Subject: Covered ball screw slide, 610 mm stroke

Hello,

We supply motion units to machine builders, who fit them into servo-driven positioning machines. They ask us for a covered ball screw slide that arrives ready to bolt down and takes their own motor. We expect to order 600 a year.

The stroke is 610 mm and the speed 500 mm/s, with acceleration of 5 m/s². It carries 40 kg lying flat or 12 kg upright, with the load's centre up to 100 mm above the table. Position should be true within 0.1 mm over any 300 mm. If a control fault drives the loaded table into either end at full speed, with the motor still at rated torque, nothing may be damaged.

Without its motor the slide must stay within 950 mm long, 125 mm wide and 75 mm high, and weigh no more than 13 kg.

These faces are fixed:
- Motor: 400 W servo, 1.27 N m rated and 3.8 N m peak, 3,000 rpm. Shaft 14 mm, 30 mm long; spigot 50 mm; four M5 screws on a 70 mm circle. Some builders use an adapter plate with four M4 screws on a 60 mm circle, 30° from horizontal.
- Machine bed: M6 screws in two rows 46 mm apart, seven per row at 100 mm pitch.
- Load: four M6 threads, 100 mm across by 46 mm along, with a 6 mm dowel hole midway between each pair.
- Optional sensor rail: M2.5 threads at 200 mm pitch along the side.

The machines stand in workshops at 5 to 40 °C. Chips and dust fall from above, but there are no coolant jets. Greasing must be possible with the load in place. Motor, brake, sensors and cables are the builders' business.

We understand that you have general machining, sheet metal, welding, heat treatment and grinding, and outside suppliers for castings, forgings, extrusions, plastics, rubber, surface treatment and standard drive parts.

Regards,
Purchasing, motion units

The designer's answer:

**What the load asks of the drive**

Speed sets the lead. At 3,000 rpm, 500 mm/s needs 10 mm a turn. A 5 mm lead stops at 250 mm/s; a 20 mm lead doubles the holding torque for speed nobody asked for. I take 10 mm.

I allow 1.7 kg for the carriage. Lying flat, 41.7 kg at 5 m/s² needs 208 N, or 208 × 0.01 / (2π × 0.9) = 0.37 N m. Spinning up the screw and coupling adds about 0.1 N m. Upright, 13.7 kg weighs 134 N and needs 0.24 N m to raise steadily, or 13.7 × (9.81 + 5) = 203 N and 0.36 N m while speeding up. The motor's 1.27 N m covers both and gives 718 N of thrust; its 3.8 N m peak gives 2,150 N. Everything between coupling and table must take that peak.

In normal running, the tallest load gives the worst tilt. Its centre is 100 mm above the table, and the table is 36 mm above the screw: 40 × 5 × 0.136 = 27 N m.

**Guide and frame within 75 mm of height**

One bought size 15 profile guide under the screw stacks up badly: base 10, guide 24, nut housing 36 and table bridge 8.5 make 78.5 mm. Two guides beside the nut take 34 + 36 + 34 = 104 mm before the table has passed round a cover, which costs another 36 mm. That is 140 mm against 125.

So the frame itself becomes the guide: a U-shaped steel rail, 86 wide and 28 high, with a steel block running inside it. One row of 6.35 mm balls on each side touches Gothic-arch tracks at four points, so two rows carry load in every direction. Eleven balls lie in each 75 mm track. Counting only nine, because the track ends are eased, the 27 N m puts about 134 N on an end ball and the payload adds 22 N. I estimate the static capacity at 36 kN over 22 balls, about 1,600 N each.

The rail is C45, milled from bar, with its tracks induction hardened and ground. The 58 HRC I ask for is near the top of what C45 reaches, so each batch needs a hardness check. The block is 16MnCr5, case-hardened on the tracks and soft at the threads. At 600 a year, neither justifies a special rolled section or a forging.

**A long, thin screw at 3,000 rpm**

The screw is 15 mm in diameter with a 12.4 mm root. Class C7 allows 0.05 mm of lead error in 300 mm, half the brief's tolerance. Pushing at the far end, its 670 mm free length buckles at π² × 206,000 × 1,160 / 670² = 5.3 kN, 2.4 times the peak thrust.

Whirling is tighter. Treating the bearing and nut as plain hinges 670 mm apart gives about 3,300 rpm. The usual limit of 80% makes that 2,640 rpm, which is too slow. Real supports are stiffer, but I don't count on that before a run-up test. Their stiffness has to be worked out before release; if it doesn't lift the limit to 3,000 rpm, the screw must be thicker.

Thrust goes into two 7001 angular contact bearings at the motor end. A face-to-face pair forgives a little tilt, which helps because the nut also centres the screw. Peak thrust gives an equivalent static load of 0.33 × 2,150 = 710 N, against a rating of about 2.5 kN. Fixing the far end too would be a mistake: a screw 20 K warmer than the rail would push with 206,000 × 121 × 12e-6 × 20 = 6 kN. The 608 bearing there floats instead, with 1.5 mm behind it for 0.2 mm of growth.

A cylindrical nut sits inside the block, keyed by a 5 mm pin and clamped by an M30 × 1 ring. A flanged nut would stand where the balls turn round and would lengthen the carriage.

**Joining the motor**

A single-disc clamp coupling is free of play and only 32 mm long, but it takes hardly any offset. The motor's pilot and the bearing seat are therefore in one housing, with the pilot within 0.02 mm of the seat's axis. The coupling is rated at 6 N m against the 3.8 N m peak. The housing is milled from 6061; 600 a year is few for a casting tool when the accurate faces need cutting anyway. Holes of 5 mm in the flange let a key reach the screws into the rail.

The coupling's bay has to be open above for the key, and it is open at both sides too. Left so, it would let chips fall on the coupling and a finger reach it at 3,000 rpm. A guard folded from 1 mm aluminium sheet closes it, with gaps of about 1 mm. Its sides hang 9 mm clear of the coupling and overlap the walls of the trough below by 4 mm. Its screw heads end at 65 mm, so a plate across the table's wings clears them by 3 mm. Four M4 screws hold it. The builder takes it off to clamp the motor's shaft and puts it back before the motor runs.

**Keeping chips out without losing stroke**

Bellows that fold to a tenth of their length would pack into about 69 mm at each end, counting 6 mm of buffer squeeze. Over the return caps and squeezed buffers there is room for 21 mm, so bellows would add 48 mm at each end and bring 844 mm to 940, with only 10 mm left for their frames. A fixed lid adds nothing. The aluminium table reaches out under the lid's skirts and rises beside them in two wings, 112 mm across. Its top is at 68 mm and the lid's crown at 66, so a plate across the wings clears by 2 mm.

The lid is a 2 mm extrusion, 767 mm long and held only at its ends. With a second moment of about 5,000 mm⁴ it yields 1 mm per 38 N at mid-length. It clears the table by 1.5 mm, so a hand pressing with about 60 N makes it rub.

Rubber wipers cut from sheet follow the rail's tracks. The balls turn back in moulded acetal caps with separate inner guides; these carry too much small shape to mill 1,200 caps a year.

**Running into the end**

The moving mass brings 41.7 × 0.5² / 2 = 5.2 J, the motor keeps pushing, and the rotating parts add more. Two 14 mm urethane buffers at each end take it. I estimate 6 mm of squeeze. At the motor end, metal meets after 14 − 4.4 − 1.65 = 7.95 mm, between the bearing cap and the wiper screws' heads. The margin is small, so this needs a test. With the load 100 mm up, its centre is 133 mm above the buffers, so the stop also tilts the carriage: 40 × 0.5² / 0.006 × 0.133 = 222 N m at its peak, before the motor's push, against an estimated static capacity of 450 N m with all eleven balls of each row bearing, or about 320 N m with nine. The push adds up to 718 × 40 / 41.7 × 0.133 = 92 N m, which leaves almost nothing with nine, so the tilt must also be worked out from the buffers' measured force. Four M4 class 12.9 screws hold each end piece to the rail.

**Assembly and grease**

The runner is built on the bench: screw and nut into the block, key pin, ring, return caps, 28 balls a side, retaining wires, then wipers. It slides into the rail from one end. One spacer goes on the screw, then the motor housing with its bearings, the second spacer and the lock nut, the free bearing with its end plate, the table, the lid, the coupling and its guard.

A grease nipple on the table faces a 12 mm port in the end plate. With the carriage at that end, a nozzle about 40 mm long reaches it past lid and load. The builder lifts the lid to reach the bed screws, so any plate across the wings must come off first. The slide has no cables or hoses; the motor's go straight to the builder's cabinet.

**Against the brief**

- Stroke: not yet sure, 610.6 mm between buffer contacts by nominal sizes, with only 0.3 mm to spare at each end; to be measured. A general tolerance of ±0.8 mm on the rail's length can use that up, so the rail must be slightly longer or held closer.
- Speed: 500 mm/s at 3,000 rpm by the lead, but open until whirling is worked out with the real supports; whirling to be tested.
- Payload and acceleration: met by calculation in both positions. The screw runs back under load, so an upright axis needs a motor with a brake.
- Load centre at 100 mm: met in normal running, with about 160 N on the worst ball; the tilt in an overrun is to be tested.
- 0.1 mm in 300 mm: the screw allows 0.05, but 20 K of warming adds 300 × 12e-6 × 20 = 0.07, so a warm screw can miss it. The buyer must say whether the builders' controls can correct for heat; if not, the screw needs a closer lead class. The whole slide is to be tested.
- Overrun: to be tested.
- Size: met at 844 × 112 × 68 mm, including the screw heads on the end plate; 860 mm long with the motor screws started in their holes.
- Mass: 11.6 kg estimated, to be weighed.
- Motor, adapter, bed, load and sensor faces: met as given.
- 5 to 40 °C: the floating bearing leaves ample room for growth; running warm is to be tested.
- Falling dirt: met over the guide, the screw's thread and the coupling, as long as the builder puts the coupling's guard back. The side slots stay open to drifting dust, and the buyer is to say whether they need brush strips, which aren't in the model yet; the bearings behind the coupling are sealed.
- Greasing under load: met, at the far end of travel only.

design.py (build123d, millimetres) builds the pieces and their assembly, and ends with product, the parts list, where each made piece names the folder of its shop programs. Its other words: bodies: what moves as one, the first standing still; joins: how the copies of a body hold; joints: a tree, each at 0 in the pose drawn; stops: copies that meet at the end of a range; couples: gears, screws, belts and cables; order: each copy with the way it comes from, and how far; show: about six seconds of the product at work; stands: false if it is held, hung or bolted down; mounted: what a wall, door or bench holds; part_of: the larger machine; carries: the load of its use; yearly: how many are made in a year; spec: the ratings, loads, sizes and flows of such a product; tools: tool points with their payload; unit: two parts of one bought reducer or screw; tolerances: datums, sizes and fits that matter, by piece. Part 1 of 2:

FILE: design.py
"""Covered ball screw slide, size 86, 610 mm stroke, with the flange for a 60 mm servo motor."""
import math

from build123d import *


PITCH = {2.5: 0.45, 3: 0.5, 4: 0.7, 5: 0.8, 6: 1.0}  # ISO metric coarse
CLEAR = {3: 3.4, 4: 4.5, 6: 6.6}
FINE_PITCH = 1.0
EDGE, SMALL_EDGE = 0.5, 0.3  # edge breaks and lead-ins
BOLT_TAP, MOTOR_TAP, ADAPTER_TAP, COVER_TAP = 9, 9, 8, 7.5  # thread depths

# Rail
AXIS_Z = 32
RAIL_L, RAIL_W, RAIL_H = 740, 86, 28
BAND_H, WALL_W, RAIL_BEVEL, FOOT_BEVEL = 12, 84, 2, 1
CHANNEL_W, CHANNEL_R, FLOOR_H = 62, 0.75, 10
MOUNT_ROWS, MOUNT_PITCH, MOUNT_N = 46, 100, 7
M6_SINK_D, MOUNT_SINK = 11, 6.5
SENSOR_PITCH, SENSOR_N, SENSOR_Z, SENSOR_TAP = 200, 4, 18, 4  # M2.5 for an optional sensor rail
BOLT_X, BOLT_ZS = 37.5, (5, 23)
PIN_Z, PIN_VENT_D = 11.5, 2.5
PIN_D, PIN_L, PIN_DEPTH = 3, 12, 7
PIN_FIT = 0.02  # the dowels are tight in the rail, and hold both bearing seats within 0.01 of their place
PIN_SLIP = 0.03  # the carriage's pins slip in, and lie trapped in blind holes

# Ball circuits: four-point contact in Gothic arches; static ratings about 36 kN, and 450 N m in pitch
BALL_D, BALLS_IN_ROW, BALLS_IN_TURN = 6.35, 11, 3
TRACK_X, TRACK_Z = 30.5, 20
ARCH_R = 3.3  # each flank is 0.52 of the ball's diameter in radius, and bears at 45 degrees
ARCH_OFFSET = (ARCH_R - BALL_D / 2) * math.sin(math.radians(45))
ROOT_W, BLOCK_ROOT, RAIL_ROOT = 1.8, 3.8, 4.7  # reliefs, from the ball's centre; the retainer runs in the rail's
EASE, EASE_L = 0.02, 6  # crowning at each end of the block's tracks: a ball takes its load gradually
MOUTH, MOUTH_L = 0.4, 1.2  # beyond it the tracks flare wider than the turns
ENTRY, ENTRY_L = 0.6, 12  # lead-in at the rail's ends, for balls and wipers
TURN_R, RETURN_D = 6, 6.8
TURN_X, RETURN_X = TRACK_X - TURN_R, TRACK_X - 2 * TURN_R
BALLS = 2 * (BALLS_IN_ROW + BALLS_IN_TURN)
WIRE_D, WIRE_X, WIRE_BEND_R, WIRE_TIP_X, WIRE_TIP_L = 1, 34.4, 1.5, 28, 2  # ball retainer
WIRE_SINK, WIRE_HOLE_D, WIRE_PASS_D = 0.55, 1.2, 2.5  # its groove in the cap, and its holes in plate and wiper

# Motor housing
HOUSING_L, HOUSING_W, HOUSING_H = 87, 83, 62
FLANGE_T, BOSS_Y, WALL_Y = 14, 63.5, 73
WAIST_W, BEAM_T, TROUGH_DROP, TROUGH_W = 50, 13, 12, 45
TROUGH_FLOOR, TROUGH_R = 4, 8.5
WINDOW_W, WINDOW_R, SIDE_R, SIDE_BLEND = 60, 3.5, 5, 3
PILOT_D, PILOT_DEPTH, THROAT_D, THROAT_L = 50, 3.5, 46, 18  # 60 mm servo flange: pilot 50, 4 x M5 on 70
PILOT_TRUE = 0.04  # the pilot's position zone about the bearing seat's axis, for the single-disc coupling
MOTOR_PCD, ADAPTER_PCD, ADAPTER_ANGLE = 70, 60, 30
KEY_HOLE_D, LIP_D = 5, 23.5
MOTOR_SCREW_OUT = 10.5  # the motor's flange goes under these heads

# Coupling guard, of folded sheet
GUARD_T, GUARD_W, GUARD_L, GUARD_DROP = 1, 54, 48.5, 47  # its sides hang within the bay, and end outside the trough's walls
GUARD_TOP, GUARD_R, GUARD_BOLTS = (48, 67), 2, (32, 59)  # the top is narrower than the folds, and bears on the housing at both ends

# Fixed bearings, 7001
FIXED_BORE, FIXED_OD, FIXED_W, FIXED_RIB = 12, 28, 8, 17.2
FIXED_Y = 68.5
CAP_W, CAP_H, CAP_T, CAP_R, CAP_BORE = 32, 41, 4, 5, 18
CAP_BOLTS, CAP_TAP, CAP_SINK_D = (21, 30), 9, 8.96  # countersunk flush for ISO 10642 M4
CAP_GAP = 0.4  # under the flange, so that the spigot always bears on the rings
CAP_SPIGOT = HOUSING_L + CAP_GAP - FIXED_Y - 2 * FIXED_W
CAP_PLAY, CAP_RECESS = 0.1, 1
SPACER_D, SPACER_L, SPACER_PLAY = 17, 5, 0.03
LOCK_D, LOCK_AF, LOCK_L = 22, 19, 8

# End plate and free bearing, 608
END_T = 13
END_CROWN_W, END_CROWN_FOOT_W, END_CROWN_H, END_CROWN_R = 48, 57, 3.5, 5
FREE_BORE, FREE_OD, FREE_W, FREE_RIB = 8, 22, 7, 12.5
FREE_SEAT, FREE_RELIEF_D, FREE_RELIEF = 9, 18, 11.5
PORT_D = 12  # a grease gun reaches the nipple through it, with the carriage at this end
CLIP_GROOVE, CLIP_OD, CLIP_T = 6, 12, 0.7  # DIN 6799

# Cover
COVER_W, COVER_T, SKIRT_Z, SHOULDER_Z, CROWN_Z = 88, 2, 47.5, 62, 66
CROWN_W, CROWN_FOOT_W = 52, 63
GROOVE_X, GROOVE_PITCH, GROOVE_N, GROOVE_W, GROOVE_DEPTH = 11.5, 2, 5, 1.2, 0.25
COVER_SCREW_X, COVER_SCREW_IN, COVER_GAP = 37, 5, 0.5
SEAT_Z = SHOULDER_Z - COVER_T

# Block and table
BLOCK_L, BLOCK_W, BLOCK_Z0, BLOCK_Z1 = 75, 60, 11, 50
TABLE_W, TABLE_Z0, TABLE_Z1, WING_T = 112, 31, 68, 11
WING_HOLES = (100, 46)
WING_TAP, WING_PIN_D, WING_PIN_DEPTH = 12, 6, 10
BRIDGE_W, BRIDGE_Z, GUTTER_Z, SADDLE_PLAY = 76, 58.5, 45.5, 0.5
TABLE_BOLTS, TABLE_SINK, TABLE_TAP = (42, 46), 4, 10
DOWEL_D, DOWEL_L, DOWEL_DEPTH = 5, 10, 5.4
GREASE_D, GREASE_L, OIL_D, NIPPLE_STUD, NIPPLE_TAP = 4.2, 26, 4, 6, 8
OIL_GROOVE_W, OIL_GROOVE_DEPTH = 5, 1
SCREW_HOLE_D = 18

SCREW_D, LEAD, SCREW_ROOT_D, SCREW_GROOVE_R = 15, 10, 12.4, 1.7
NUT_D, NUT_L, NUT_KEY_W, NUT_KEY_L, NUT_KEY_DEPTH, NUT_PLAY = 28, 45, 5, 20, 3, 0.02
RING_D, RING_T, RING_TAP, RING_CORE, RING_PIN_D, RING_PIN_PCD = 30, 7.5, 10, 12, 3, 23.5  # M30 x 1
RING_SINK = 0.5  # the ring ends below the block's face, so that the return cap always seats on the block
RING_EDGE, KEY_Y, OIL_Y = 0.7, -2, 14
RING_SCREW_Y, RING_SCREW_L, RING_SCREW_TAP = 33, 8, 9  # M4 set screw that locks the ring
KEY_POCKET_D, KEY_POCKET = 5.5, 3.4
STUB_D, STUB_Y, STUB_L, TAIL_L = 10, 32, 18, 9.5
NECK_D, NECK_L = 11, 2  # shoulder for the free bearing's inner ring

# Return caps and wipers
RETURN_T, RETURN_WALL, RETURN_R, DRAFT = 11.5, 1.6, 2.5, 1
RIB_PITCH, RIB_N = 5, 3
GUIDE_R, GUIDE_L, GUIDE_PLAY = 4.3, 9, 0.05
GATE_POCKET_R, GATE_POCKET = 1.3, 0.6  # room for the guide's gate vestige at both ends of its seat, so that it fits either way round
PUSH_FIT = 0.06  # of the pegs at their root, the guides at their ends, and the retainers in their grooves
TONGUE_R, TONGUE_LIP, LIP_ANGLE = 3, 5.7, 30  # the bevel leaves a land of 0.5 round the tongue's lip
INLET_R, INLET_DRAFT = 3.8, 5  # the balls' opening under each tongue; the mould's halves shut on each other at this angle
PEG_D, PEG_L, PEG_Z, PEG_DEPTH = 3, 2.5, 27, 3.5  # one tapered peg locates the cap in a reamed hole of the block
PEG_SLOT_L, PEG_SLOT_DEPTH = 4, 3  # the other clocks it in a slot, which takes up the cap's shrinkage and growth with heat
RETURN_BOLTS = [(s * x, z - AXIS_Z) for s in (-1, 1) for x, z in ((8.5, 15), (26.2, 46.2))]
TRAY_BOLT_X, TRAY_BOLT_Z = 15, 44.5  # the cap's own screws, under the wiper
RETURN_BOSS_D, RETURN_HOLE_D, RETURN_TAP = 7, CLEAR[3], 6
WIPER_T, WIPER_GAP, WIPER_LAP, WIPER_BORE, BACKING_T = 1, 0.5, 0.25, 16, 0.91
COLLAR_D, COLLAR_H = 5.8, 0.8  # the plate seats on these, and squeezes the wiper by a fifth
# Overrun at full load, speed and rated thrust squeezes the buffers by about 6; metal would meet at 8
BUFFER_D, BUFFER_L, BUFFER_X, BUFFER_Z, BUFFER_STUD, BUFFER_TAP = 14, 14, 25, 35, 6, 7.5

# Single-disc clamp coupling, 14 to 10
COUPLING_D, COUPLING_L, COUPLING_Y, COUPLING_TURN, MOTOR_SHAFT_D = 34, 32, 18, 169, 14
HUB_L, HUB_PCD, HUB_SLIT = 14, 25.5, 1
HUB_CLAMP_L, HUB_SCREW_X, HUB_SCREW_SEAT = 9, 10.5, 4

# Places along the slide
BAY_Y = (FLANGE_T + BOSS_Y) / 2
RAIL_END = HOUSING_L + RAIL_L
LENGTH = RAIL_END + END_T
COVER_L = LENGTH - WALL_Y
THREAD_Y = FIXED_Y + 2 * FIXED_W + SPACER_L
LOCK_Y = FIXED_Y - SPACER_L - LOCK_L
FREE_Y = RAIL_END + EDGE
THREAD_END = FREE_Y - NECK_L
CARRIAGE_Y = 195
CARRIAGE_HALF = BLOCK_L / 2 + RETURN_T + COLLAR_H + BACKING_T
TRAVEL = [HOUSING_L + BUFFER_L + CARRIAGE_HALF - CARRIAGE_Y, RAIL_END - BUFFER_L - CARRIAGE_HALF - CARRIAGE_Y]
NUT_DEPTH = RING_SINK + RING_T + NUT_L
NUT_Y = BLOCK_L / 2 - NUT_DEPTH
OIL_DEPTH = BLOCK_Z1 - TRACK_Z - 0.4 * RETURN_D
NIPPLE_Z = (BLOCK_Z1 + BRIDGE_Z) / 2
WIRE_Y = BLOCK_L / 2 + RETURN_T - WIRE_SINK
TURN_L = math.pi * TURN_R
BALL_RUNS = [TURN_L / 2 + (k - BALLS_IN_TURN // 2) * 2 * (TURN_L + BLOCK_L) / BALLS for k in range(BALLS)]

UP = (Align.CENTER, Align.CENTER, Align.MIN)
DOWN = (Align.CENTER, Align.CENTER, Align.MAX)


def four(a, b):
    return [(-a / 2, -b / 2), (a / 2, -b / 2), (a / 2, b / 2), (-a / 2, b / 2)]


def pair(x, y=0):
    return [(-x, y), (x, y)]


def row(pitch, count, middle):
    return [middle + (k - (count - 1) / 2) * pitch for k in range(count)]


def on_circle(d, angle):
    return four(d * math.cos(math.radians(angle)), d * math.sin(math.radians(angle)))


def mirrored(half):
    return half + [(-x, z) for x, z in reversed(half)]


# Hole patterns; on end faces, heights count from the screw's axis
MOTOR_HOLES = on_circle(MOTOR_PCD, 45)
ADAPTER_HOLES = on_circle(ADAPTER_PCD, ADAPTER_ANGLE)
BOLT_HOLES = [p for z in BOLT_ZS for p in pair(BOLT_X, z - AXIS_Z)]
PIN_HOLES = pair(BOLT_X, PIN_Z - AXIS_Z)
CAP_HOLES = four(*CAP_BOLTS)
BUFFER_HOLES = pair(BUFFER_X, BUFFER_Z - AXIS_Z)
MOUNT_HOLES = [p for y in row(MOUNT_PITCH, MOUNT_N, RAIL_L / 2) for p in pair(MOUNT_ROWS / 2, y)]
SENSOR_YS = row(SENSOR_PITCH, SENSOR_N, RAIL_L / 2)
COVER_HOLES = pair(COVER_SCREW_X, COVER_SCREW_IN) + pair(COVER_SCREW_X, COVER_L - COVER_SCREW_IN)
DOWEL_HOLES = pair(TABLE_BOLTS[0] / 2)
OIL_HOLES = pair(RETURN_X, OIL_Y)
PEG_HOLE, PEG_SLOT = pair(TURN_X, PEG_Z - AXIS_Z)
TRAY_BOLTS = pair(TRAY_BOLT_X, TRAY_BOLT_Z - AXIS_Z)
WIRE_HOLES = pair(WIRE_TIP_X, TRACK_Z - AXIS_Z)


def front(y, z=0):
    """A face that looks toward the motor."""
    return Plane((0, y, z), x_dir=(1, 0, 0), z_dir=(0, -1, 0))


def back(y, z=0):
    """A face that looks away from the motor."""
    return Plane((0, y, z), x_dir=(-1, 0, 0), z_dir=(0, 1, 0))


def right(x, y, z=0):
    return Plane((x, y, z), x_dir=(0, 1, 0), z_dir=(1, 0, 0))


def top(z):
    return Plane.XY.offset(z)


def bottom(z):
    return Plane((0, 0, z), x_dir=(1, 0, 0), z_dir=(0, 0, -1))


def holes(face, spots, d, depth, lead_in=0):
    with Locations(face), Locations(*spots):
        Cylinder(d / 2, depth, align=DOWN, mode=Mode.SUBTRACT)
        if lead_in:
            Cone(d / 2, d / 2 + lead_in, lead_in, align=DOWN, mode=Mode.SUBTRACT)


def bore(face, d, depth, lead_in=0):
    holes(face, [(0, 0)], d, depth, lead_in)


def core_depth(d, depth):
    return depth + 2 * PITCH[d]


def drilled(face, spots, d, depth, lead_in=0):
    """Blind holes that end in the drill's point."""
    holes(face, spots, d, depth, lead_in)
    with Locations(face.offset(-depth)), Locations(*spots):
        Cone(0, d / 2, 0.3 * d, align=DOWN, mode=Mode.SUBTRACT)


def tapped(face, spots, d, depth, lead_in=0):
    holes(face, spots, d, depth, lead_in)
    drilled(face, spots, d - PITCH[d], core_depth(d, depth))


def arches(wider=0):
    """The room round a loaded ball: two facing Gothic arches."""
    radius = ARCH_R + wider
    apex = math.sqrt(radius ** 2 - ARCH_OFFSET ** 2) - ARCH_OFFSET
    corners = [(apex, 0), (0, -apex), (-apex, 0), (0, apex), (apex, 0)]
    with BuildSketch(mode=Mode.PRIVATE) as room:
        with BuildLine():
            for start, end in zip(corners, corners[1:]):
                RadiusArc(start, end, radius)
        make_face()
    return room.sketch


def tracks(length, root, *flares):
    """The room of both ball rows, about their middle. Each flare is (how much wider, length), from the straight part outward."""
    y, was = length / 2 - sum(run for _, run in flares), 0
    with BuildPart(mode=Mode.PRIVATE) as track:
        extrude(front(0) * arches(), amount=y, both=True)
        for wider, run in flares:
            for end in (-1, 1):
                loft([front(end * y) * arches(was), front(end * (y + run)) * arches(wider)], ruled=True)
            y, was = y + run, wider
        Box(2 * root, length, ROOT_W)
    with BuildPart(mode=Mode.PRIVATE) as both, Locations(*pair(TRACK_X)):
        add(track.part)
    return both.part


def make_rail():
    """U-section steel rail: frame and guideway in one. Origin under its motor end."""
    step = (RAIL_W - WALL_W) / 2
    half = [(RAIL_W / 2 - FOOT_BEVEL, 0), (RAIL_W / 2, FOOT_BEVEL), (RAIL_W / 2, BAND_H), (WALL_W / 2, BAND_H + step),
            (WALL_W / 2, RAIL_H - RAIL_BEVEL), (WALL_W / 2 - RAIL_BEVEL, RAIL_H), (CHANNEL_W / 2 + EDGE, RAIL_H),
            (CHANNEL_W / 2, RAIL_H - EDGE), (CHANNEL_W / 2, FLOOR_H)]
    raceways = tracks(RAIL_L, RAIL_ROOT, (ENTRY, ENTRY_L))
    with BuildPart() as rail:
        with BuildSketch(Plane.XZ) as section:
            Polygon(*mirrored(half), align=None)
            fillet(section.vertices().filter_by_position(Axis.Y, FLOOR_H - EDGE, FLOOR_H + EDGE), CHANNEL_R)
        extrude(amount=-RAIL_L)
        with Locations((0, RAIL_L / 2, TRACK_Z)):
            add(raceways, mode=Mode.SUBTRACT)
        holes(top(FLOOR_H), MOUNT_HOLES, CLEAR[6], FLOOR_H)
        holes(top(FLOOR_H), MOUNT_HOLES, M6_SINK_D, MOUNT_SINK)
        for end in (front(0, AXIS_Z), back(RAIL_L, AXIS_Z)):
            tapped(end, BOLT_HOLES, 4, BOLT_TAP)
            drilled(end, PIN_HOLES, PIN_D, PIN_DEPTH, SMALL_EDGE)
        for s in (-1, 1):
            side = Plane((s * WALL_W / 2, 0, SENSOR_Z), x_dir=(0, 1, 0), z_dir=(s, 0, 0))
            tapped(side, [(y, 0) for y in SENSOR_YS], 2.5, SENSOR_TAP)
    return rail.part


def make_motor_housing():
    """Motor flange, open coupling bay and seat of the fixed bearings. Origin in the middle of the flange's face."""
    roof, seat = HOUSING_H / 2, SEAT_Z - AXIS_Z
    with BuildPart() as housing:
        with BuildSketch(Plane.XZ) as section:
            Rectangle(HOUSING_W, HOUSING_H)
            chamfer(section.vertices(), EDGE)
        extrude(amount=-HOUSING_L)
        chamfer(housing.faces().sort_by(Axis.Y)[0].edges(), SMALL_EDGE)
        with BuildPart(mode=Mode.SUBTRACT) as recess:  # the open sides
            with BuildSketch(Plane.YZ.offset(WAIST_W / 2)):
                with Locations((FLANGE_T, roof - BEAM_T)):
                    RectangleRounded(WALL_Y - FLANGE_T, HOUSING_H, SIDE_R, align=(Align.MIN, Align.MAX))
            extrude(amount=WAIST_W / 2)
            fillet(recess.faces().sort_by(Axis.X)[0].edges(), SIDE_BLEND)
            with BuildSketch(Plane.YZ.offset(WAIST_W / 2)):  # square behind the flange
                with Locations((FLANGE_T, roof - BEAM_T)):
                    RectangleRounded(BOSS_Y - FLANGE_T, HOUSING_H, SIDE_R, align=(Align.MIN, Align.MAX))
            extrude(amount=WAIST_W / 2)
            mirror(about=Plane.YZ)
        sides = housing.edges().group_by(Axis.X)
        chamfer([e for e in sides[0] + sides[-1] if FLANGE_T - EDGE < e.center().Y < WALL_Y + EDGE and e.center().Z < roof - BEAM_T / 2], SMALL_EDGE)
        with BuildSketch(top(roof)):  # coupling bay
            with Locations((0, (FLANGE_T + BOSS_Y) / 2)):
                RectangleRounded(WINDOW_W, BOSS_Y - FLANGE_T, WINDOW_R)
        extrude(amount=-roof - TROUGH_DROP, mode=Mode.SUBTRACT)
        with BuildSketch(top(TROUGH_FLOOR - roof)):
            with Locations((0, (FLANGE_T + BOSS_Y) / 2)):
                RectangleRounded(TROUGH_W, BOSS_Y - FLANGE_T, TROUGH_R)
        extrude(amount=roof, mode=Mode.SUBTRACT)
        chamfer(housing.faces().sort_by(Axis.Z)[-1].inner_wires()[0].edges(), EDGE)
        with Locations((0, WALL_Y - COVER_GAP, seat)):  # step for the cover
            Box(HOUSING_W, HOUSING_L, roof, align=(Align.CENTER, Align.MIN, Align.MIN), mode=Mode.SUBTRACT)
        bore(front(0), PILOT_D, PILOT_DEPTH, EDGE)
        bore(front(PILOT_DEPTH), THROAT_D, THROAT_L - PILOT_DEPTH, EDGE)
        bore(back(HOUSING_L), LIP_D, HOUSING_L - BOSS_Y)
        bore(back(HOUSING_L), FIXED_OD, HOUSING_L - FIXED_Y, EDGE)
        tapped(front(0), MOTOR_HOLES, 5, MOTOR_TAP, SMALL_EDGE)
        tapped(front(0), ADAPTER_HOLES, 4, ADAPTER_TAP, SMALL_EDGE)
        holes(front(0), BOLT_HOLES, KEY_HOLE_D, FLANGE_T, SMALL_EDGE)
        holes(back(HOUSING_L), BOLT_HOLES, CLEAR[4], HOUSING_L - WALL_Y)
        holes(back(HOUSING_L), PIN_HOLES, PIN_VENT_D, HOUSING_L - WALL_Y)
        drilled(back(HOUSING_L), PIN_HOLES, PIN_D + PIN_FIT, PIN_DEPTH, SMALL_EDGE)
        tapped(back(HOUSING_L), CAP_HOLES, 4, CAP_TAP)
        tapped(back(HOUSING_L), BUFFER_HOLES, 4, BUFFER_TAP)
        tapped(top(seat), pair(COVER_SCREW_X, WALL_Y + COVER_SCREW_IN), 4, COVER_TAP)
        tapped(top(roof), [(x, BAY_Y + y) for x, y in four(*GUARD_BOLTS)], 4, COVER_TAP)
    return housing.part


def make_guard():
    """Folded sheet that closes the coupling bay above and at both sides. Origin under its top, in the bay's middle."""
    side = GUARD_W / 2
    with BuildPart() as guard:
        with BuildSketch(Plane.XZ) as section:
            Polygon(*mirrored([(side - GUARD_T, 0), (side - GUARD_T, -GUARD_DROP), (side, -GUARD_DROP), (side, GUARD_T)]), align=None)
            fillet(section.vertices().group_by(Axis.Y)[-2], GUARD_T)
            fillet(section.vertices().group_by(Axis.Y)[-1], 2 * GUARD_T)
        extrude(amount=GUARD_L / 2, both=True)
        with BuildSketch():
            RectangleRounded(*GUARD_TOP, GUARD_R)
        extrude(amount=GUARD_T)
        holes(top(GUARD_T), four(*GUARD_BOLTS), CLEAR[4], GUARD_T)
    return guard.part


def end_outline():
    """Square below, with a crown that closes the cover's."""
    side, foot, seat = HOUSING_W / 2, -HOUSING_H / 2, SEAT_Z - AXIS_Z
    return mirrored([(side - EDGE, foot), (side, foot + EDGE), (side, seat - EDGE), (side - EDGE, seat),
                     (END_CROWN_FOOT_W / 2, seat), (END_CROWN_W / 2, seat + END_CROWN_H)])


def make_end_plate():
    """Carries the free bearing and the cover's far end. Origin on the screw's axis, at the rail."""
    with BuildPart() as plate:
        with BuildSketch(Plane.XZ) as outline:
            Polygon(*end_outline(), align=None)
            fillet(outline.vertices().group_by(Axis.Y)[-2].sort_by(Axis.X)[1:3], END_CROWN_R)
        extrude(amount=-END_T)
        bore(front(0), FREE_OD, FREE_SEAT, EDGE)
        bore(front(0), FREE_RELIEF_D, FREE_RELIEF)
        holes(front(0), BOLT_HOLES, CLEAR[4], END_T)
        holes(back(END_T), [(0, NIPPLE_Z - AXIS_Z)], PORT_D, END_T, SMALL_EDGE)
        drilled(front(0), PIN_HOLES, PIN_D + PIN_FIT, PIN_DEPTH, SMALL_EDGE)
        tapped(front(0), BUFFER_HOLES, 4, BUFFER_TAP)
        tapped(top(SEAT_Z - AXIS_Z), pair(COVER_SCREW_X, END_T - COVER_SCREW_IN), 4, COVER_TAP)
    return plate.part


def cover_section():
    inset = COVER_T * math.tan(math.atan2(CROWN_Z - SHOULDER_Z, (CROWN_FOOT_W - CROWN_W) / 2) / 2)
    side = COVER_W / 2
    half = [(CROWN_W / 2 - inset, CROWN_Z - COVER_T), (CROWN_FOOT_W / 2 - inset, SEAT_Z), (side - COVER_T, SEAT_Z), (side - COVER_T, SKIRT_Z),
            (side, SKIRT_Z), (side, SHOULDER_Z - EDGE), (side - EDGE, SHOULDER_Z), (CROWN_FOOT_W / 2, SHOULDER_Z), (CROWN_W / 2, CROWN_Z)]
    for k in reversed(range(GROOVE_N)):
        x = GROOVE_X + k * GROOVE_PITCH
        half += [(x + GROOVE_W / 2, CROWN_Z), (x, CROWN_Z - GROOVE_DEPTH), (x - GROOVE_W / 2, CROWN_Z)]
    return mirrored([(x, z - SEAT_Z) for x, z in half])


def make_cover():
    """Extruded lid with a raised, grooved crown. Origin on its seat at the motor end."""
    with BuildPart() as cover:
        with BuildSketch(Plane.XZ):
            Polygon(*cover_section(), align=None)
        extrude(amount=-COVER_L)
        holes(top(COVER_T), COVER_HOLES, CLEAR[4], COVER_T)
    return cover.part


def make_block():
    """Steel runner with two ball tracks, their return bores and the nut's seat. Origin in its middle, on the screw's axis."""
    track, deck, end = TRACK_Z - AXIS_Z, top(BLOCK_Z1 - AXIS_Z), back(BLOCK_L / 2)
    raceways = tracks(BLOCK_L, BLOCK_ROOT, (EASE, EASE_L), (MOUTH, MOUTH_L))
    with BuildPart() as block:
        with BuildSketch(Plane.XZ):
            with Locations((0, BLOCK_Z0 - AXIS_Z)):
                Rectangle(BLOCK_W, BLOCK_Z1 - BLOCK_Z0, align=(Align.CENTER, Align.MIN))
        extrude(amount=BLOCK_L / 2, both=True)
        with Locations((0, 0, track)):
            add(raceways, mode=Mode.SUBTRACT)
        bore(end, SCREW_HOLE_D, BLOCK_L)
        bore(end, RING_D, RING_TAP, SMALL_EDGE)
        bore(end, RING_D - FINE_PITCH, RING_CORE)
        bore(end.offset(-RING_CORE), NUT_D, NUT_DEPTH - RING_CORE, SMALL_EDGE)
        for face in (front(-BLOCK_L / 2), end):
            holes(face, pair(RETURN_X, track), RETURN_D, BLOCK_L / 2, SMALL_EDGE)
            tapped(face, RETURN_BOLTS + TRAY_BOLTS, 3, RETURN_TAP)
            drilled(face, [PEG_HOLE], PEG_D, PEG_DEPTH, SMALL_EDGE)
            with BuildSketch(face), Locations(PEG_SLOT):
                SlotOverall(PEG_SLOT_L, PEG_D)
            extrude(amount=-PEG_SLOT_DEPTH, mode=Mode.SUBTRACT)
            chamfer(block.edges(Select.LAST).group_by(Axis(face.origin, face.z_dir))[-1], SMALL_EDGE)
        bore(right(BLOCK_W / 2, RING_SCREW_Y), CLEAR[4], (BLOCK_W - RING_D) / 2 - RING_SCREW_TAP)
        bore(right(BLOCK_W / 2, RING_SCREW_Y), 4, BLOCK_W / 2)
        tapped(deck, four(*TABLE_BOLTS), 6, TABLE_TAP)
        drilled(deck, DOWEL_HOLES, DOWEL_D + PIN_SLIP, DOWEL_DEPTH)
        holes(deck, [(0, KEY_Y)], DOWEL_D + PIN_SLIP, BLOCK_Z1 - AXIS_Z)
        holes(deck, [(0, OIL_Y)], OIL_D, BLOCK_Z1 - AXIS_Z)
        holes(deck, OIL_HOLES, OIL_D, OIL_DEPTH)
    return block.part


def make_table():
    """Saddle on the block; its wings pass under the cover's skirts and rise beside them. Origin on the block's top."""
    saddle, wing = BLOCK_W / 2 + SADDLE_PLAY, TABLE_W / 2 - WING_T
    half = [(saddle, BLOCK_Z1), (saddle, TABLE_Z0 + EDGE), (saddle + EDGE, TABLE_Z0), (TABLE_W / 2, TABLE_Z0), (TABLE_W / 2, TABLE_Z1),
            (wing, TABLE_Z1), (wing, GUTTER_Z), (BRIDGE_W / 2, GUTTER_Z), (BRIDGE_W / 2, BRIDGE_Z)]
    bridge, wings, nipple = BRIDGE_Z - BLOCK_Z1, top(TABLE_Z1 - BLOCK_Z1), back(BLOCK_L / 2, NIPPLE_Z - BLOCK_Z1)
    with BuildPart() as table:
        with BuildSketch(front(0, -BLOCK_Z1)):
            Polygon(*mirrored(half), align=None)
        extrude(amount=BLOCK_L / 2, both=True)
        chamfer(table.edges().group_by(Axis.Z)[-1], EDGE)
        tapped(wings, four(*WING_HOLES), 6, WING_TAP, SMALL_EDGE)
        holes(wings, pair(WING_HOLES[0] / 2), WING_PIN_D, WING_PIN_DEPTH, SMALL_EDGE)
        holes(top(bridge), four(*TABLE_BOLTS), CLEAR[6], bridge)
        holes(top(bridge), four(*TABLE_BOLTS), M6_SINK_D, TABLE_SINK)
        drilled(bottom(0), DOWEL_HOLES, DOWEL_D + PIN_SLIP, DOWEL_DEPTH)
        drilled(bottom(0), [(0, -KEY_Y)], KEY_POCKET_D, KEY_POCKET)
        bore(nipple, 5, NIPPLE_TAP)  # grease way to the nut and to both return bores
        drilled(nipple, [(0, 0)], GREASE_D, GREASE_L)
        holes(top(bridge / 2), [(0, OIL_Y)], OIL_D, bridge / 2)
        with BuildSketch(), Locations((0, OIL_Y)):
            SlotCenterToCenter(2 * RETURN_X, OIL_GROOVE_W)
        extrude(amount=OIL_GROOVE_DEPTH, mode=Mode.SUBTRACT)
    return table.part


def turn_axis(side):
    """The line about which the balls turn back, in the return cap."""
    return Axis((side * TURN_X, TRACK_Z - AXIS_Z, 0), (0, -1, 0))


def half_drum(radius, length):
    """Section of a half drum with drafted ends, to be revolved about the sketch's y."""
    lean = radius * math.tan(math.radians(3 * DRAFT))
    Polygon((0, -length / 2), (radius, lean - length / 2), (radius, length / 2 - lean), (0, length / 2), align=None)


def return_ways():
    """The two half rings in which the balls turn, with their inlets, the seats of their guides and the bevels of the tongues."""
    pivot = turn_axis(1)
    lip = Plane((TRACK_X, pivot.position.Y, TONGUE_LIP)).rotated((0, LIP_ANGLE, 0))
    with BuildPart() as ways:
        with Locations((TRACK_X, pivot.position.Y)):
            Cone(INLET_R, INLET_R - RETURN_T * math.tan(math.radians(INLET_DRAFT)), RETURN_T, align=UP)
        split(bisect_by=lip, keep=Keep.BOTTOM)
        with BuildSketch(), Locations(pivot.position):
            half_drum(GUIDE_R + GUIDE_PLAY, GUIDE_L - PUSH_FIT)
            half_drum(GATE_POCKET_R, GUIDE_L + 2 * GATE_POCKET)
            half_drum(TURN_R, RETURN_D + 2 * TURN_R * math.tan(math.radians(3 * DRAFT)))
            with Locations((TURN_R, 0)):
                Circle(RETURN_D / 2)
        revolve(axis=pivot, revolution_arc=180)
        mirror(about=Plane.YZ)
    return ways.part


def return_tray():
    """The return cap's body: floor, rim, ribs, bosses, hoods and tongues, all with draft."""
    middle, high = (BLOCK_Z0 + BLOCK_Z1) / 2 - AXIS_Z, BLOCK_Z1 - BLOCK_Z0
    lean, pivot = RETURN_T * math.tan(math.radians(DRAFT)), turn_axis(1)
    with BuildPart() as cap:
        with BuildSketch(), Locations((0, middle)):
            RectangleRounded(BLOCK_W, high, RETURN_R)
        extrude(amount=RETURN_T, taper=DRAFT)
        with BuildSketch(top(RETURN_T)), Locations((0, middle)):
            RectangleRounded(BLOCK_W - 2 * RETURN_WALL, high - 2 * RETURN_WALL, RETURN_R - 1)
        extrude(amount=RETURN_WALL - RETURN_T, taper=DRAFT, mode=Mode.SUBTRACT)
        with BuildSketch(), Locations(*[(0, y) for y in row(RIB_PITCH, RIB_N, BUFFER_Z - AXIS_Z)]):  # ribs behind the buffers
            Rectangle(BLOCK_W - RETURN_WALL, RETURN_WALL)
        extrude(amount=RETURN_T, taper=DRAFT)
        Cone(SCREW_HOLE_D / 2 + RETURN_WALL + lean, SCREW_HOLE_D / 2 + RETURN_WALL, RETURN_T, align=UP)
        with Locations(*RETURN_BOLTS):
            Cone(RETURN_BOSS_D / 2, RETURN_BOSS_D / 2 - lean, RETURN_T, align=UP)
            Cylinder(COLLAR_D / 2, RETURN_T + COLLAR_H, align=UP)
        with BuildPart():  # hoods over the ways
            with BuildSketch(), Locations(pivot.position):
                half_drum(TURN_R + RETURN_D / 2 + RETURN_WALL, GUIDE_L + 2)
                half_drum(GATE_POCKET_R + RETURN_WALL, GUIDE_L + 2 * RETURN_WALL)
            revolve(axis=pivot, revolution_arc=180)
            split(bisect_by=Plane.YZ.offset(BLOCK_W / 2 - RETURN_WALL / 2), keep=Keep.BOTTOM)
            with Locations((TRACK_X, pivot.position.Y)):  # tongue that lifts the balls out of the rail's track, 3.8 thick at its root
                Cone(TONGUE_R, TONGUE_R - lean, RETURN_T, align=UP)
            mirror(about=Plane.YZ)
        with BuildSketch(front(pivot.position.Y)):  # grooves for the retainers
            with Locations(*pair((WIRE_TIP_X + WIRE_X) / 2, RETURN_T)):
                Rectangle(WIRE_X - WIRE_TIP_X + 2 * WIRE_D, 2 * (WIRE_SINK + WIRE_BEND_R))
            RectangleRounded(2 * WIRE_X - WIRE_D, 2 * (RETURN_T - WIRE_SINK) - WIRE_D, WIRE_BEND_R - WIRE_D / 2, mode=Mode.SUBTRACT)
        extrude(amount=(WIRE_D - PUSH_FIT) / 2, both=True, mode=Mode.SUBTRACT)
        with Locations(PEG_HOLE, PEG_SLOT):
            Cone(PEG_D / 2 - 2 * PUSH_FIT, (PEG_D + PUSH_FIT) / 2, PEG_L, align=DOWN)
        chamfer(cap.edges().group_by(Axis.Z)[0], EDGE)
        holes(top(RETURN_WALL), TRAY_BOLTS, CLEAR[3], RETURN_WALL)
        Cone(SCREW_HOLE_D / 2, SCREW_HOLE_D / 2 + lean, RETURN_T, align=UP, mode=Mode.SUBTRACT)
        with Locations(*RETURN_BOLTS):
            Cone(RETURN_HOLE_D / 2, RETURN_HOLE_D / 2 + lean, RETURN_T + COLLAR_H, align=UP, mode=Mode.SUBTRACT)
    return cap.part


def make_return_cap():
    """Leads the balls from the tracks into the return bores. Origin on the screw's axis, at the block."""
    tray, ways = return_tray(), return_ways()
    with BuildPart() as cap:
        add(tray)
        add(ways, mode=Mode.SUBTRACT)
    return cap.part


def make_return_guide():
    """Half spool, wedged in the return cap, that forms the inside of a ball turn. Origin on the turn's axis."""
    with BuildPart() as guide:
        with BuildSketch():
            half_drum(GUIDE_R, GUIDE_L)
            with Locations((TURN_R, 0)):
                Circle(RETURN_D / 2, mode=Mode.SUBTRACT)
        revolve(axis=-Axis.Y, revolution_arc=180)
    return guide.part


def retainer_path():
    """Corners of the retainer's centre line."""
    half = [(WIRE_X, WIRE_Y), (WIRE_TIP_X, WIRE_Y), (WIRE_TIP_X, WIRE_Y + WIRE_BEND_R + WIRE_TIP_L)]
    return [(x, -y) for x, y in reversed(half)] + half


def make_ball_retainer():
    """Wire that keeps a row of balls in the block when it is off the rail. Its cranks lie in the return caps, its tips in the wiper plates."""
    path = retainer_path()
    with BuildPart() as wire:
        with BuildLine():
            FilletPolyline(*path, radius=WIRE_BEND_R)
        with BuildSketch(Plane(path[0], z_dir=(0, 1, 0))):
            Circle(WIRE_D / 2)
        sweep()
    return wire.part


def make_wiper():
    """Rubber sheet whose two lobes press into the rail's tracks; it runs clear of the channel and the screw."""
    lobe = arches(WIPER_LAP)
    with BuildPart() as wiper:
        with BuildSketch():
            with Locations((0, FLOOR_H + WIPER_GAP - AXIS_Z)):
                RectangleRounded(CHANNEL_W - 2 * WIPER_GAP, BLOCK_Z1 - FLOOR_H - WIPER_GAP, 1, align=(Align.CENTER, Align.MIN))
            with Locations(*pair(TRACK_X, TRACK_Z - AXIS_Z)):
                add(lobe)
                Rectangle(2 * RAIL_ROOT - WIPER_LAP, ROOT_W - WIPER_LAP)
        extrude(amount=WIPER_T)
        bore(top(WIPER_T), WIPER_BORE, WIPER_T)
        holes(top(WIPER_T), RETURN_BOLTS, COLLAR_D, WIPER_T)
        holes(top(WIPER_T), WIRE_HOLES, WIRE_PASS_D, WIPER_T)
    return wiper.part


def make_wiper_plate():
    """Backs the wiper, locks the retainers and meets the buffers."""
    with BuildPart() as plate:
        with BuildSketch(), Locations((0, BLOCK_Z0 - AXIS_Z)):
            RectangleRounded(BLOCK_W, BLOCK_Z1 - BLOCK_Z0, RETURN_R, align=(Align.CENTER, Align.MIN))
        extrude(amount=BACKING_T)
        bore(top(BACKING_T), SCREW_HOLE_D, BACKING_T)
        holes(top(BACKING_T), RETURN_BOLTS, CLEAR[3], BACKING_T)
        holes(top(BACKING_T), WIRE_HOLES, WIRE_HOLE_D, BACKING_T)
    return plate.part


def make_nut_ring():
    """Threaded ring that clamps the ball nut against its shoulder with 5 kN, twice the peak thrust: 30 N m on a pin spanner, then locked by a set screw."""
    with BuildPart() as ring:
        Cylinder(RING_D / 2, RING_T, align=UP)
        chamfer(ring.edges().filter_by(GeomType.CIRCLE), RING_EDGE)
        bore(top(RING_T), SCREW_HOLE_D, RING_T)
        holes(top(RING_T), pair(RING_PIN_PCD / 2), RING_PIN_D, RING_T)
    return ring.part


def make_bearing_cap():
    """Clamps the outer rings of the fixed pair. Origin under the flange; the spigot points down."""
    with BuildPart() as cap:
        with BuildSketch():
            RectangleRounded(CAP_W, CAP_H, CAP_R)
        extrude(amount=CAP_T)
        Cylinder((FIXED_OD - CAP_PLAY) / 2, CAP_SPIGOT, align=DOWN)
        chamfer(cap.faces().sort_by(Axis.Z)[0].edges(), EDGE)
        bore(top(CAP_T), CAP_BORE, CAP_T + CAP_SPIGOT)
        bore(top(CAP_RECESS - CAP_SPIGOT), LIP_D, CAP_RECESS)
        holes(top(CAP_T), CAP_HOLES, CLEAR[4], CAP_T, (CAP_SINK_D - CLEAR[4]) / 2)
    return cap.part


def make_spacer():
    with BuildPart() as spacer:
        Cylinder(SPACER_D / 2, SPACER_L, align=UP)
        bore(top(SPACER_L), FIXED_BORE + SPACER_PLAY, SPACER_L)
    return spacer.part


def make_lock_nut():
    """M12 x 1 bearing nut with four flats, and a set screw through one corner."""
    with BuildPart() as nut:
        with BuildSketch():
            Circle(LOCK_D / 2)
            Rectangle(LOCK_AF, LOCK_AF, rotation=45, mode=Mode.INTERSECT)
        extrude(amount=LOCK_L)
        bore(top(LOCK_L), FIXED_BORE, LOCK_L)
        bore(Plane((LOCK_D / 2, 0, LOCK_L / 2), z_dir=(1, 0, 0)), 3, LOCK_D / 2)
    return nut.part


# Bought parts

def make_ball_screw():
    """Rolled screw with machined ends, along z from the coupling's end."""
    groove = FREE_Y + FREE_W
    steps = [(STUB_D, STUB_Y + STUB_L), (FIXED_BORE, THREAD_Y), (SCREW_D, THREAD_END), (NECK_D, FREE_Y), (FREE_BORE, groove),
             (CLIP_GROOVE, groove + CLIP_T + 0.05), (FREE_BORE, FREE_Y + TAIL_L)]
    with BuildPart() as screw:
        start = STUB_Y
        for d, end in steps:
            with Locations((0, 0, start - STUB_Y)):
                Cylinder(d / 2, end - start, align=UP)
            start = end
        ends = screw.faces().sort_by(Axis.Z)
        chamfer(ends[0].edges() + ends[-1].edges(), EDGE)
        radius = SCREW_ROOT_D / 2 + SCREW_GROOVE_R
        with BuildLine(mode=Mode.PRIVATE) as helix:
            Helix(LEAD, LEAD, radius)
        with BuildSketch(Plane.XZ, mode=Mode.PRIVATE) as section, Locations((radius, 0)):
            Circle(SCREW_GROOVE_R)
        turn = sweep(section.sketch, helix.line, is_frenet=True, mode=Mode.PRIVATE)
        count = int((THREAD_END - THREAD_Y) // LEAD)
        with Locations(*[Location((0, 0, y - STUB_Y), (0, 0, 45)) for y in row(LEAD, count, (THREAD_Y + THREAD_END - LEAD) / 2)]):
            add(turn, mode=Mode.SUBTRACT)
    return screw.part


def make_ball_nut():
    with BuildPart() as nut:
        Cylinder((NUT_D - NUT_PLAY) / 2, NUT_L, align=UP)
        chamfer(nut.edges().filter_by(GeomType.CIRCLE), EDGE)
        bore(top(NUT_L), SCREW_D + 0.2, NUT_L)
        crest = Plane((0, NUT_D / 2, -NUT_Y), x_dir=(0, 0, 1), z_dir=(0, 1, 0))
        with BuildSketch(crest), Locations((KEY_Y, 0)):
            SlotOverall(NUT_KEY_L, NUT_KEY_W)
        extrude(amount=-NUT_KEY_DEPTH, mode=Mode.SUBTRACT)
        holes(crest, [(OIL_Y, 0)], OIL_D, NUT_D / 2)
    return nut.part


def make_race(inside, outside, width):
    with BuildPart() as race:
        Cylinder(outside / 2, width, align=UP)
        bore(top(width), inside, width)
        chamfer(race.edges().filter_by(GeomType.CIRCLE), SMALL_EDGE)
    return race.part


def make_ball():
    with BuildPart() as ball:
        Sphere(BALL_D / 2)
    return ball.part


CLAMP_SEAT = Plane((HUB_SCREW_X, HUB_SCREW_SEAT, -HUB_CLAMP_L / 2), z_dir=(0, 1, 0))


def make_hub(shaft):
    """Slit clamp hub of the coupling, with its outer face at z = 0."""
    with BuildPart() as hub:
        Cylinder(COUPLING_D / 2, HUB_L, align=DOWN)
        chamfer(hub.edges().filter_by(GeomType.CIRCLE), SMALL_EDGE)
        bore(top(0), shaft, HUB_L, SMALL_EDGE)
        Box(COUPLING_D, HUB_SLIT, HUB_CLAMP_L, align=(Align.MIN, Align.CENTER, Align.MAX), mode=Mode.SUBTRACT)
        with Locations((0, 0, -HUB_CLAMP_L)):
            Box(COUPLING_D, COUPLING_D + 1, HUB_SLIT, align=(Align.MIN, Align.CENTER, Align.MAX), mode=Mode.SUBTRACT)
        holes(top(0), pair(HUB_PCD / 2), 3, HUB_L)
        holes(top(0), [(0, -HUB_PCD / 2), (0, HUB_PCD / 2)], 6, HUB_L)
        bore(CLAMP_SEAT.offset(COUPLING_D), 7.5, COUPLING_D)
        bore(CLAMP_SEAT, CLEAR[4], HUB_SCREW_SEAT)
        bore(CLAMP_SEAT, 4, COUPLING_D)
    return hub.part


def make_disc_pack():
    """The coupling's spring discs, with the four collars that bolt them to the hubs in turn."""
    gap = COUPLING_L - 2 * HUB_L
    with BuildPart() as discs:
        Cylinder(COUPLING_D / 2 - 0.3, 0.6)
        bore(top(gap), MOTOR_SHAFT_D + 1, 2 * gap)
        for side in (Plane.XY, Plane((0, 0, 0), x_dir=(0, 1, 0), z_dir=(0, 0, -1))):
            with Locations(side), Locations(*pair(HUB_PCD / 2)):
                Cylinder(3, gap / 2, align=UP)
                Cylinder(1.5, gap / 2 + 3.5, align=UP)
                Cylinder(2.75, 3.8, align=DOWN)
    return discs.part


def make_screw(d, length, head_d, head_h, key):
    """Socket screw; the shank points down from the face that bears."""
    with BuildPart() as screw:
        Cylinder(head_d / 2, head_h, align=UP)
        fillet(screw.faces().sort_by(Axis.Z)[-1].edges(), 0.12 * d)
        Cylinder(d / 2, length, align=DOWN)
        chamfer(screw.faces().sort_by(Axis.Z)[0].edges(), 0.12 * d)
        with BuildSketch(top(head_h)):
            RegularPolygon(key / 2, 6, major_radius=False)
        extrude(amount=-0.55 * d, mode=Mode.SUBTRACT)
    return screw.part


def make_button_screw(d, length, key):
    """ISO 7380."""
    rim, high = 0.95 * d, 0.55 * d
    with BuildPart() as screw:
        with BuildSketch(Plane.XZ):
            with BuildLine():
                Polyline((0.4 * d, high), (0, high), (0, -length), (0.38 * d, -length), (d / 2, 0.12 * d - length), (d / 2, 0), (rim, 0), (rim, 0.15 * high))
                RadiusArc((rim, 0.15 * high), (0.4 * d, high), -1.2 * d)
            make_face()
        revolve()
        with BuildSketch(top(high)):
            RegularPolygon(key / 2, 6, major_radius=False)
        extrude(amount=-0.35 * d, mode=Mode.SUBTRACT)
    return screw.part


def make_sunk_screw(d, length, head_d, key):
    """ISO 10642; its length counts from the head's top."""
    with BuildPart() as screw:
        Cone(d / 2, head_d / 2, (head_d - d) / 2, align=DOWN)
        Cylinder(d / 2, length, align=DOWN)
        chamfer(screw.faces().sort_by(Axis.Z)[0].edges(), 0.12 * d)
        with BuildSketch():
            RegularPolygon(key / 2, 6, major_radius=False)
        extrude(amount=-0.4 * d, mode=Mode.SUBTRACT)
    return screw.part


def make_set_screw(d, length):
    with BuildPart() as screw:
        Cylinder(d / 2, length, align=DOWN)
        chamfer(screw.faces().sort_by(Axis.Z)[0].edges(), 0.12 * d)
        with BuildSketch():
            RegularPolygon(d / 4, 6, major_radius=False)
        extrude(amount=-0.4 * length, mode=Mode.SUBTRACT)
    return screw.part


def make_dowel(d, length):
    with BuildPart() as dowel:
        Cylinder(d / 2, length, align=UP)
        chamfer(dowel.edges().filter_by(GeomType.CIRCLE), d / 10)
    return dowel.part


def make_spring_washer():
    with BuildPart() as washer:
        with BuildSketch():
            Circle(4.4)
            Circle(2.55, mode=Mode.SUBTRACT)
        extrude(amount=1.6)
    return washer.part


def make_clip():
    with BuildPart() as clip:
        with BuildSketch():
            Circle(CLIP_OD / 2)
            Circle(CLIP_GROOVE / 2, mode=Mode.SUBTRACT)
            Rectangle(CLIP_OD, 0.88 * CLIP_GROOVE, align=(Align.MIN, Align.CENTER), mode=Mode.SUBTRACT)
        extrude(amount=CLIP_T)
    return clip.part


def make_buffer():
    with BuildPart() as buffer:
        Cylinder(BUFFER_D / 2, BUFFER_L, align=UP)
        fillet(buffer.faces().sort_by(Axis.Z)[-1].edges(), 1)
        Cylinder(2, BUFFER_STUD, align=DOWN)
    return buffer.part


def make_nipple():
    """Cup type, M5, for a pointed nozzle; reached through the end plate's port, with cover and load in place."""
    with BuildPart() as nipple:
        with BuildSketch():
            RegularPolygon(3.5, 6, major_radius=False)
        extrude(amount=3)
        Cylinder(2.5, NIPPLE_STUD, align=DOWN)
        bore(top(3), 2, 3 + NIPPLE_STUD, 1.5)
    return nipple.part


def at(face, spots=((0, 0),)):
    return [face.location * Pos(*spot) for spot in spots]


def block_ends(out=0):
    return [front(CARRIAGE_Y - BLOCK_L / 2 - out, AXIS_Z), back(CARRIAGE_Y + BLOCK_L / 2 + out, AXIS_Z)]


def circuit(side, run):
    """A ball's centre, so far round its circuit: the far turn, the return bore, the near turn, the track."""
    laps, run = divmod(run, TURN_L + BLOCK_L)
    way, turned = -1 if laps % 2 else 1, min(run, TURN_L) / TURN_R
    along = BLOCK_L / 2 + TURN_R * math.sin(turned) - max(run - TURN_L, 0)
    return Vector(side * (TURN_X + way * TURN_R * math.cos(turned)), CARRIAGE_Y + way * along, TRACK_Z)


def on_axis(y):
    return back(y, AXIS_Z).location

if __name__ == "__main__":
    ball, return_cap, guide, wiper, wiper_plate = make_ball(), make_return_cap(), make_return_guide(), make_wiper(), make_wiper_plate()
    spacer, buffer, washer, retainer = make_spacer(), make_buffer(), make_spring_washer(), make_ball_retainer()
    fixed_inner, fixed_outer = make_race(FIXED_BORE, FIXED_RIB, FIXED_W), make_race(FIXED_RIB + 0.2, FIXED_OD, FIXED_W)
    rail_screw, clamp_screw, cover_screw = make_screw(4, 20, 7, 4, 3), make_screw(4, 12, 7, 4, 3), make_screw(4, 8, 8, 1, 2)
    motor_screw, table_screw = make_screw(5, 16, 8.5, 5, 4), make_screw(6, 12, 10, 6, 5)
    cap_screw, wiper_screw, return_screw = make_sunk_screw(4, 12, CAP_SINK_D, 2.5), make_button_screw(3, 18, 2), make_button_screw(3, 6, 2)
    pin, dowel = make_dowel(PIN_D, PIN_L), make_dowel(DOWEL_D, DOWEL_L)
    motor_hub = front(COUPLING_Y, AXIS_Z).location * Rot(0, 0, COUPLING_TURN)
    screw_hub = on_axis(COUPLING_Y + COUPLING_L) * Rot(0, 0, 90 - COUPLING_TURN)
    lock_nut = on_axis(LOCK_Y) * Rot(0, 0, 45)
    carriage = Pos(0, CARRIAGE_Y, 0)
    turns = pair(TURN_X, TRACK_Z - AXIS_Z)
    assembly = Compound(children=[
        Location((0, HOUSING_L, 0)) * make_rail(),  # Rail-1
        Location((0, 0, AXIS_Z)) * make_motor_housing(),  # Motor housing-1
        Location((0, RAIL_END, AXIS_Z)) * make_end_plate(),  # End plate-1
        Location((0, WALL_Y, SEAT_Z)) * make_cover(),  # Cover-1
        *[Pos(0, WALL_Y, 0) * place * cover_screw for place in at(top(SHOULDER_Z), COVER_HOLES)],  # Cover screw
        *[place * rail_screw for face in (front(WALL_Y, AXIS_Z), back(LENGTH, AXIS_Z)) for place in at(face, BOLT_HOLES)],  # Rail screw
        *[place * pin for face in (front(HOUSING_L + PIN_L / 2, AXIS_Z), back(RAIL_END - PIN_L / 2, AXIS_Z)) for place in at(face, PIN_HOLES)],  # Rail dowel
        *[place * buffer for face in (back(HOUSING_L, AXIS_Z), front(RAIL_END, AXIS_Z)) for place in at(face, BUFFER_HOLES)],  # Buffer
        *[on_axis(FIXED_Y + k * FIXED_W) * fixed_outer for k in range(2)],  # Fixed bearing outer
        *[on_axis(FIXED_Y + k * FIXED_W) * fixed_inner for k in range(2)],  # Fixed bearing inner
        on_axis(HOUSING_L + CAP_GAP) * make_bearing_cap(),  # Bearing cap-1
        *[place * cap_screw for place in at(back(HOUSING_L + CAP_GAP + CAP_T, AXIS_Z), CAP_HOLES)],  # Cap screw
        on_axis(FREE_Y) * make_race(FREE_RIB + 0.2, FREE_OD, FREE_W),  # Free bearing outer-1
        on_axis(FREE_Y) * make_race(FREE_BORE, FREE_RIB, FREE_W),  # Free bearing inner-1
        on_axis(FREE_Y + FREE_W) * Rot(0, 0, -90) * make_clip(),  # Clip-1
        on_axis(STUB_Y) * make_ball_screw(),  # Ball screw-1
        *[on_axis(y - SPACER_L) * spacer for y in (FIXED_Y, THREAD_Y)],  # Spacer
        lock_nut * make_lock_nut(),  # Lock nut-1
        lock_nut * Location((FIXED_BORE / 2 + 4, 0, LOCK_L / 2), (0, 90, 0)) * make_set_screw(3, 4),  # Lock screw-1
        motor_hub * make_hub(MOTOR_SHAFT_D),  # Motor hub-1
        motor_hub * Pos(0, 0, -COUPLING_L / 2) * make_disc_pack(),  # Disc pack-1
        screw_hub * make_hub(STUB_D),  # Shaft hub-1
        *[hub * CLAMP_SEAT.location * clamp_screw for hub in (motor_hub, screw_hub)],  # Clamp screw
        *[place * motor_screw for place in at(front(-MOTOR_SCREW_OUT, AXIS_Z), MOTOR_HOLES)],  # Motor screw
        *[place * washer for place in at(front(0, AXIS_Z), MOTOR_HOLES)],  # Spring washer
        Location((0, BAY_Y, AXIS_Z + HOUSING_H / 2)) * make_guard(),  # Guard-1
        *[Pos(0, BAY_Y, 0) * place * cover_screw for place in at(top(AXIS_Z + HOUSING_H / 2 + GUARD_T), four(*GUARD_BOLTS))],  # Guard screw
        Location((0, CARRIAGE_Y, AXIS_Z)) * make_block(),  # Block-1
        on_axis(CARRIAGE_Y + NUT_Y) * make_ball_nut(),  # Ball nut-1
        on_axis(CARRIAGE_Y + NUT_Y + NUT_L) * make_nut_ring(),  # Nut ring-1
        right(RING_D / 2 + RING_SCREW_L, CARRIAGE_Y + RING_SCREW_Y, AXIS_Z).location * make_set_screw(4, RING_SCREW_L),  # Ring screw-1
        Location((0, CARRIAGE_Y + KEY_Y, AXIS_Z + NUT_D / 2 - NUT_KEY_DEPTH)) * dowel,  # Key pin-1
        *[Location(circuit(side, run)) * ball for side in (-1, 1) for run in BALL_RUNS],  # Ball
        *[Location((0, CARRIAGE_Y, TRACK_Z), (0, 0, turn)) * retainer for turn in (180, 0)],  # Ball retainer
        *[place * guide for face in block_ends() for place in at(face, turns)],  # Return guide
        *[face.location * return_cap for face in block_ends()],  # Return cap
        *[place * return_screw for face in block_ends(RETURN_WALL) for place in at(face, TRAY_BOLTS)],  # Return screw
        *[face.location * wiper for face in block_ends(RETURN_T)],  # Wiper
        *[face.location * wiper_plate for face in block_ends(RETURN_T + COLLAR_H)],  # Wiper plate
        *[place * wiper_screw for face in block_ends(RETURN_T + COLLAR_H + BACKING_T) for place in at(face, RETURN_BOLTS)],  # Wiper screw
        Location((0, CARRIAGE_Y, BLOCK_Z1)) * make_table(),  # Table-1
        *[carriage * place * table_screw for place in at(top(BRIDGE_Z - TABLE_SINK), four(*TABLE_BOLTS))],  # Table screw
        *[carriage * place * dowel for place in at(top(BLOCK_Z1 - DOWEL_L / 2), DOWEL_HOLES)],  # Table dowel
        back(CARRIAGE_Y + BLOCK_L / 2, NIPPLE_Z).location * make_nipple(),  # Grease nipple-1
    ])


def copies(name, first, last):
    return [f"{name}-{k}" for k in range(first, last + 1)]


def made(folder, material, finish):
    return {"folder": folder, "material": material, "finish": finish}


def thread(male, d, pitch, start, end):
    return {"male": male, "d": d, "pitch": pitch, "from": start, "to": end}


def put(what, way, travel):
    return {"put": [what] if isinstance(what, str) else what, "from": way, "travel": travel}


def fill(k, side):
    """With this side up, the balls are laid in the open track and pushed on round the far turn; the retainer then shuts them in."""
    first, hidden = (k - 1) * BALLS + 1, BALLS - BALLS_IN_ROW
    bends = [start + TURN_L * n / 8 for start in (0, TURN_L + BLOCK_L) for n in range(9)]
    steps = []
    for n in reversed(range(hidden)):
        run = BALL_RUNS[n]
        way = [circuit(side, r) for r in (run, *(b for b in reversed(bends) if b < run - 0.1), -BALL_D)]
        steps.append({"put": [f"Ball-{first + n}"], "path": [list(b - a) for a, b in zip(way, way[1:])] + [[15 * side, 0, 0]]})
    return steps + [put(copies("Ball", first + hidden, k * BALLS), [side, 0, 0], 15), put(f"Ball retainer-{k}", [side, 0, 0], 15)]


def seal(k, way, travel):
    return [put(f"Wiper-{k}", way, travel), put(f"Wiper plate-{k}", way, travel), put(copies("Wiper screw", 4 * k - 3, 4 * k), way, 25)]


NEAR, FAR, ABOVE = [0, -1, 0], [0, 1, 0], [0, 0, 1]
BLACK = "#3a3b45 anodised"
BALL_SCREW = "ball screw 15 x 10, C7, machined ends, with cylindrical nut 28 x 45"
COUPLING = "single-disc clamp coupling 34 x 32, bores 14 and 10, 6 N m"
ANGULAR = "angular contact ball bearing 7001, 12 x 28 x 8, 30 degrees, sealed, matched face to face (DF) with light preload"
HUB_THREAD = thread(False, 4, PITCH[4], [HUB_SCREW_X, -HUB_SLIT / 2, -HUB_CLAMP_L / 2], [HUB_SCREW_X, -11, -HUB_CLAMP_L / 2])
# Sold without motor, brake, sensors or cables. The user's 400 W servo gives 718 N, and 500 mm/s at 3000 rpm; upright, it needs a brake.
SERVO_NM, EFFICIENCY, PAYLOAD_KG = 1.27, 0.9, 40
THRUST_N = int(2 * math.pi * EFFICIENCY * SERVO_NM * 1000 / LEAD)

product = {
    "name": "LK86 covered ball screw slide, 610 mm stroke",
    "yearly": 600,
    "part_of": "servo-driven positioning machine",
    "stands": False,
    "mounted": ["Rail-1"],
    "pieces": {
        "Rail": made("rail", "steel C45", "blackened steel"),
        "Motor housing": made("motor_housing", "aluminium 6061-T6", BLACK),
        "End plate": made("end_plate", "aluminium 6061-T6", BLACK),
        "Cover": made("cover", "aluminium 6063-T6", BLACK),
        "Guard": made("guard", "aluminium 5754", BLACK),
        "Table": made("table", "aluminium 6061-T6", BLACK),
        "Block": {**made("block", "case-hardening steel 16MnCr5", "blackened steel"),
                  "threads": [thread(False, RING_D, FINE_PITCH, [0, BLOCK_L / 2, 0], [0, BLOCK_L / 2 - RING_TAP, 0])]},
        "Nut ring": {**made("nut_ring", "free-cutting steel 11SMnPb30", "blackened steel"),
                     "threads": [thread(True, RING_D, FINE_PITCH, [0, 0, 0], [0, 0, RING_T])]},
        "Return cap": made("return_cap", "acetal (POM)", "black plastic"),
        "Return guide": made("return_guide", "acetal (POM)", "black plastic"),
        "Ball retainer": made("ball_retainer", "stainless steel 304", "stainless steel"),
        "Wiper": made("wiper", "rubber NBR", "black rubber"),
        "Wiper plate": made("wiper_plate", "spring steel", "blackened steel"),
        "Bearing cap": made("bearing_cap", "aluminium 6061-T6", BLACK),
        "Spacer": made("spacer", "steel C45", "blackened steel"),
        "Lock nut": {**made("lock_nut", "steel C45", "blackened steel"),
                     "threads": [thread(False, FIXED_BORE, FINE_PITCH, [0, 0, 0], [0, 0, LOCK_L])]},
        "Ball screw": {"bought": BALL_SCREW, "material": "steel", "finish": "steel",
                       "threads": [thread(True, FIXED_BORE, FINE_PITCH, [0, 0, STUB_L], [0, 0, FIXED_Y - STUB_Y - 2])]},
        "Ball nut": {"bought": BALL_SCREW, "material": "steel", "finish": "steel", "grams": 150},
        "Fixed bearing outer": {"bought": ANGULAR, "material": "steel", "finish": "steel", "grams": 15},
        "Fixed bearing inner": {"bought": ANGULAR, "material": "steel", "finish": "steel", "grams": 7},
        "Free bearing outer": {"bought": "BEARING 608"},
        "Free bearing inner": {"bought": "BEARING 608"},
        "Ball": {"bought": "BALL 6.35"},  # picked from graded sizes for a light preload
        "Motor hub": {"bought": COUPLING, "material": "aluminium", "finish": "aluminium", "grams": 23, "threads": [HUB_THREAD]},
        "Shaft hub": {"bought": COUPLING, "material": "aluminium", "finish": "aluminium", "grams": 26, "threads": [HUB_THREAD]},
        "Disc pack": {"bought": COUPLING, "material": "stainless steel", "finish": "stainless steel", "grams": 8},
        "Buffer": {"bought": "urethane rubber buffer 14 x 14, 90 Shore A, with M4 stud", "material": "rubber", "finish": "black rubber", "grams": 4,
                   "threads": [thread(True, 4, PITCH[4], [0, 0, 0], [0, 0, -BUFFER_STUD])]},
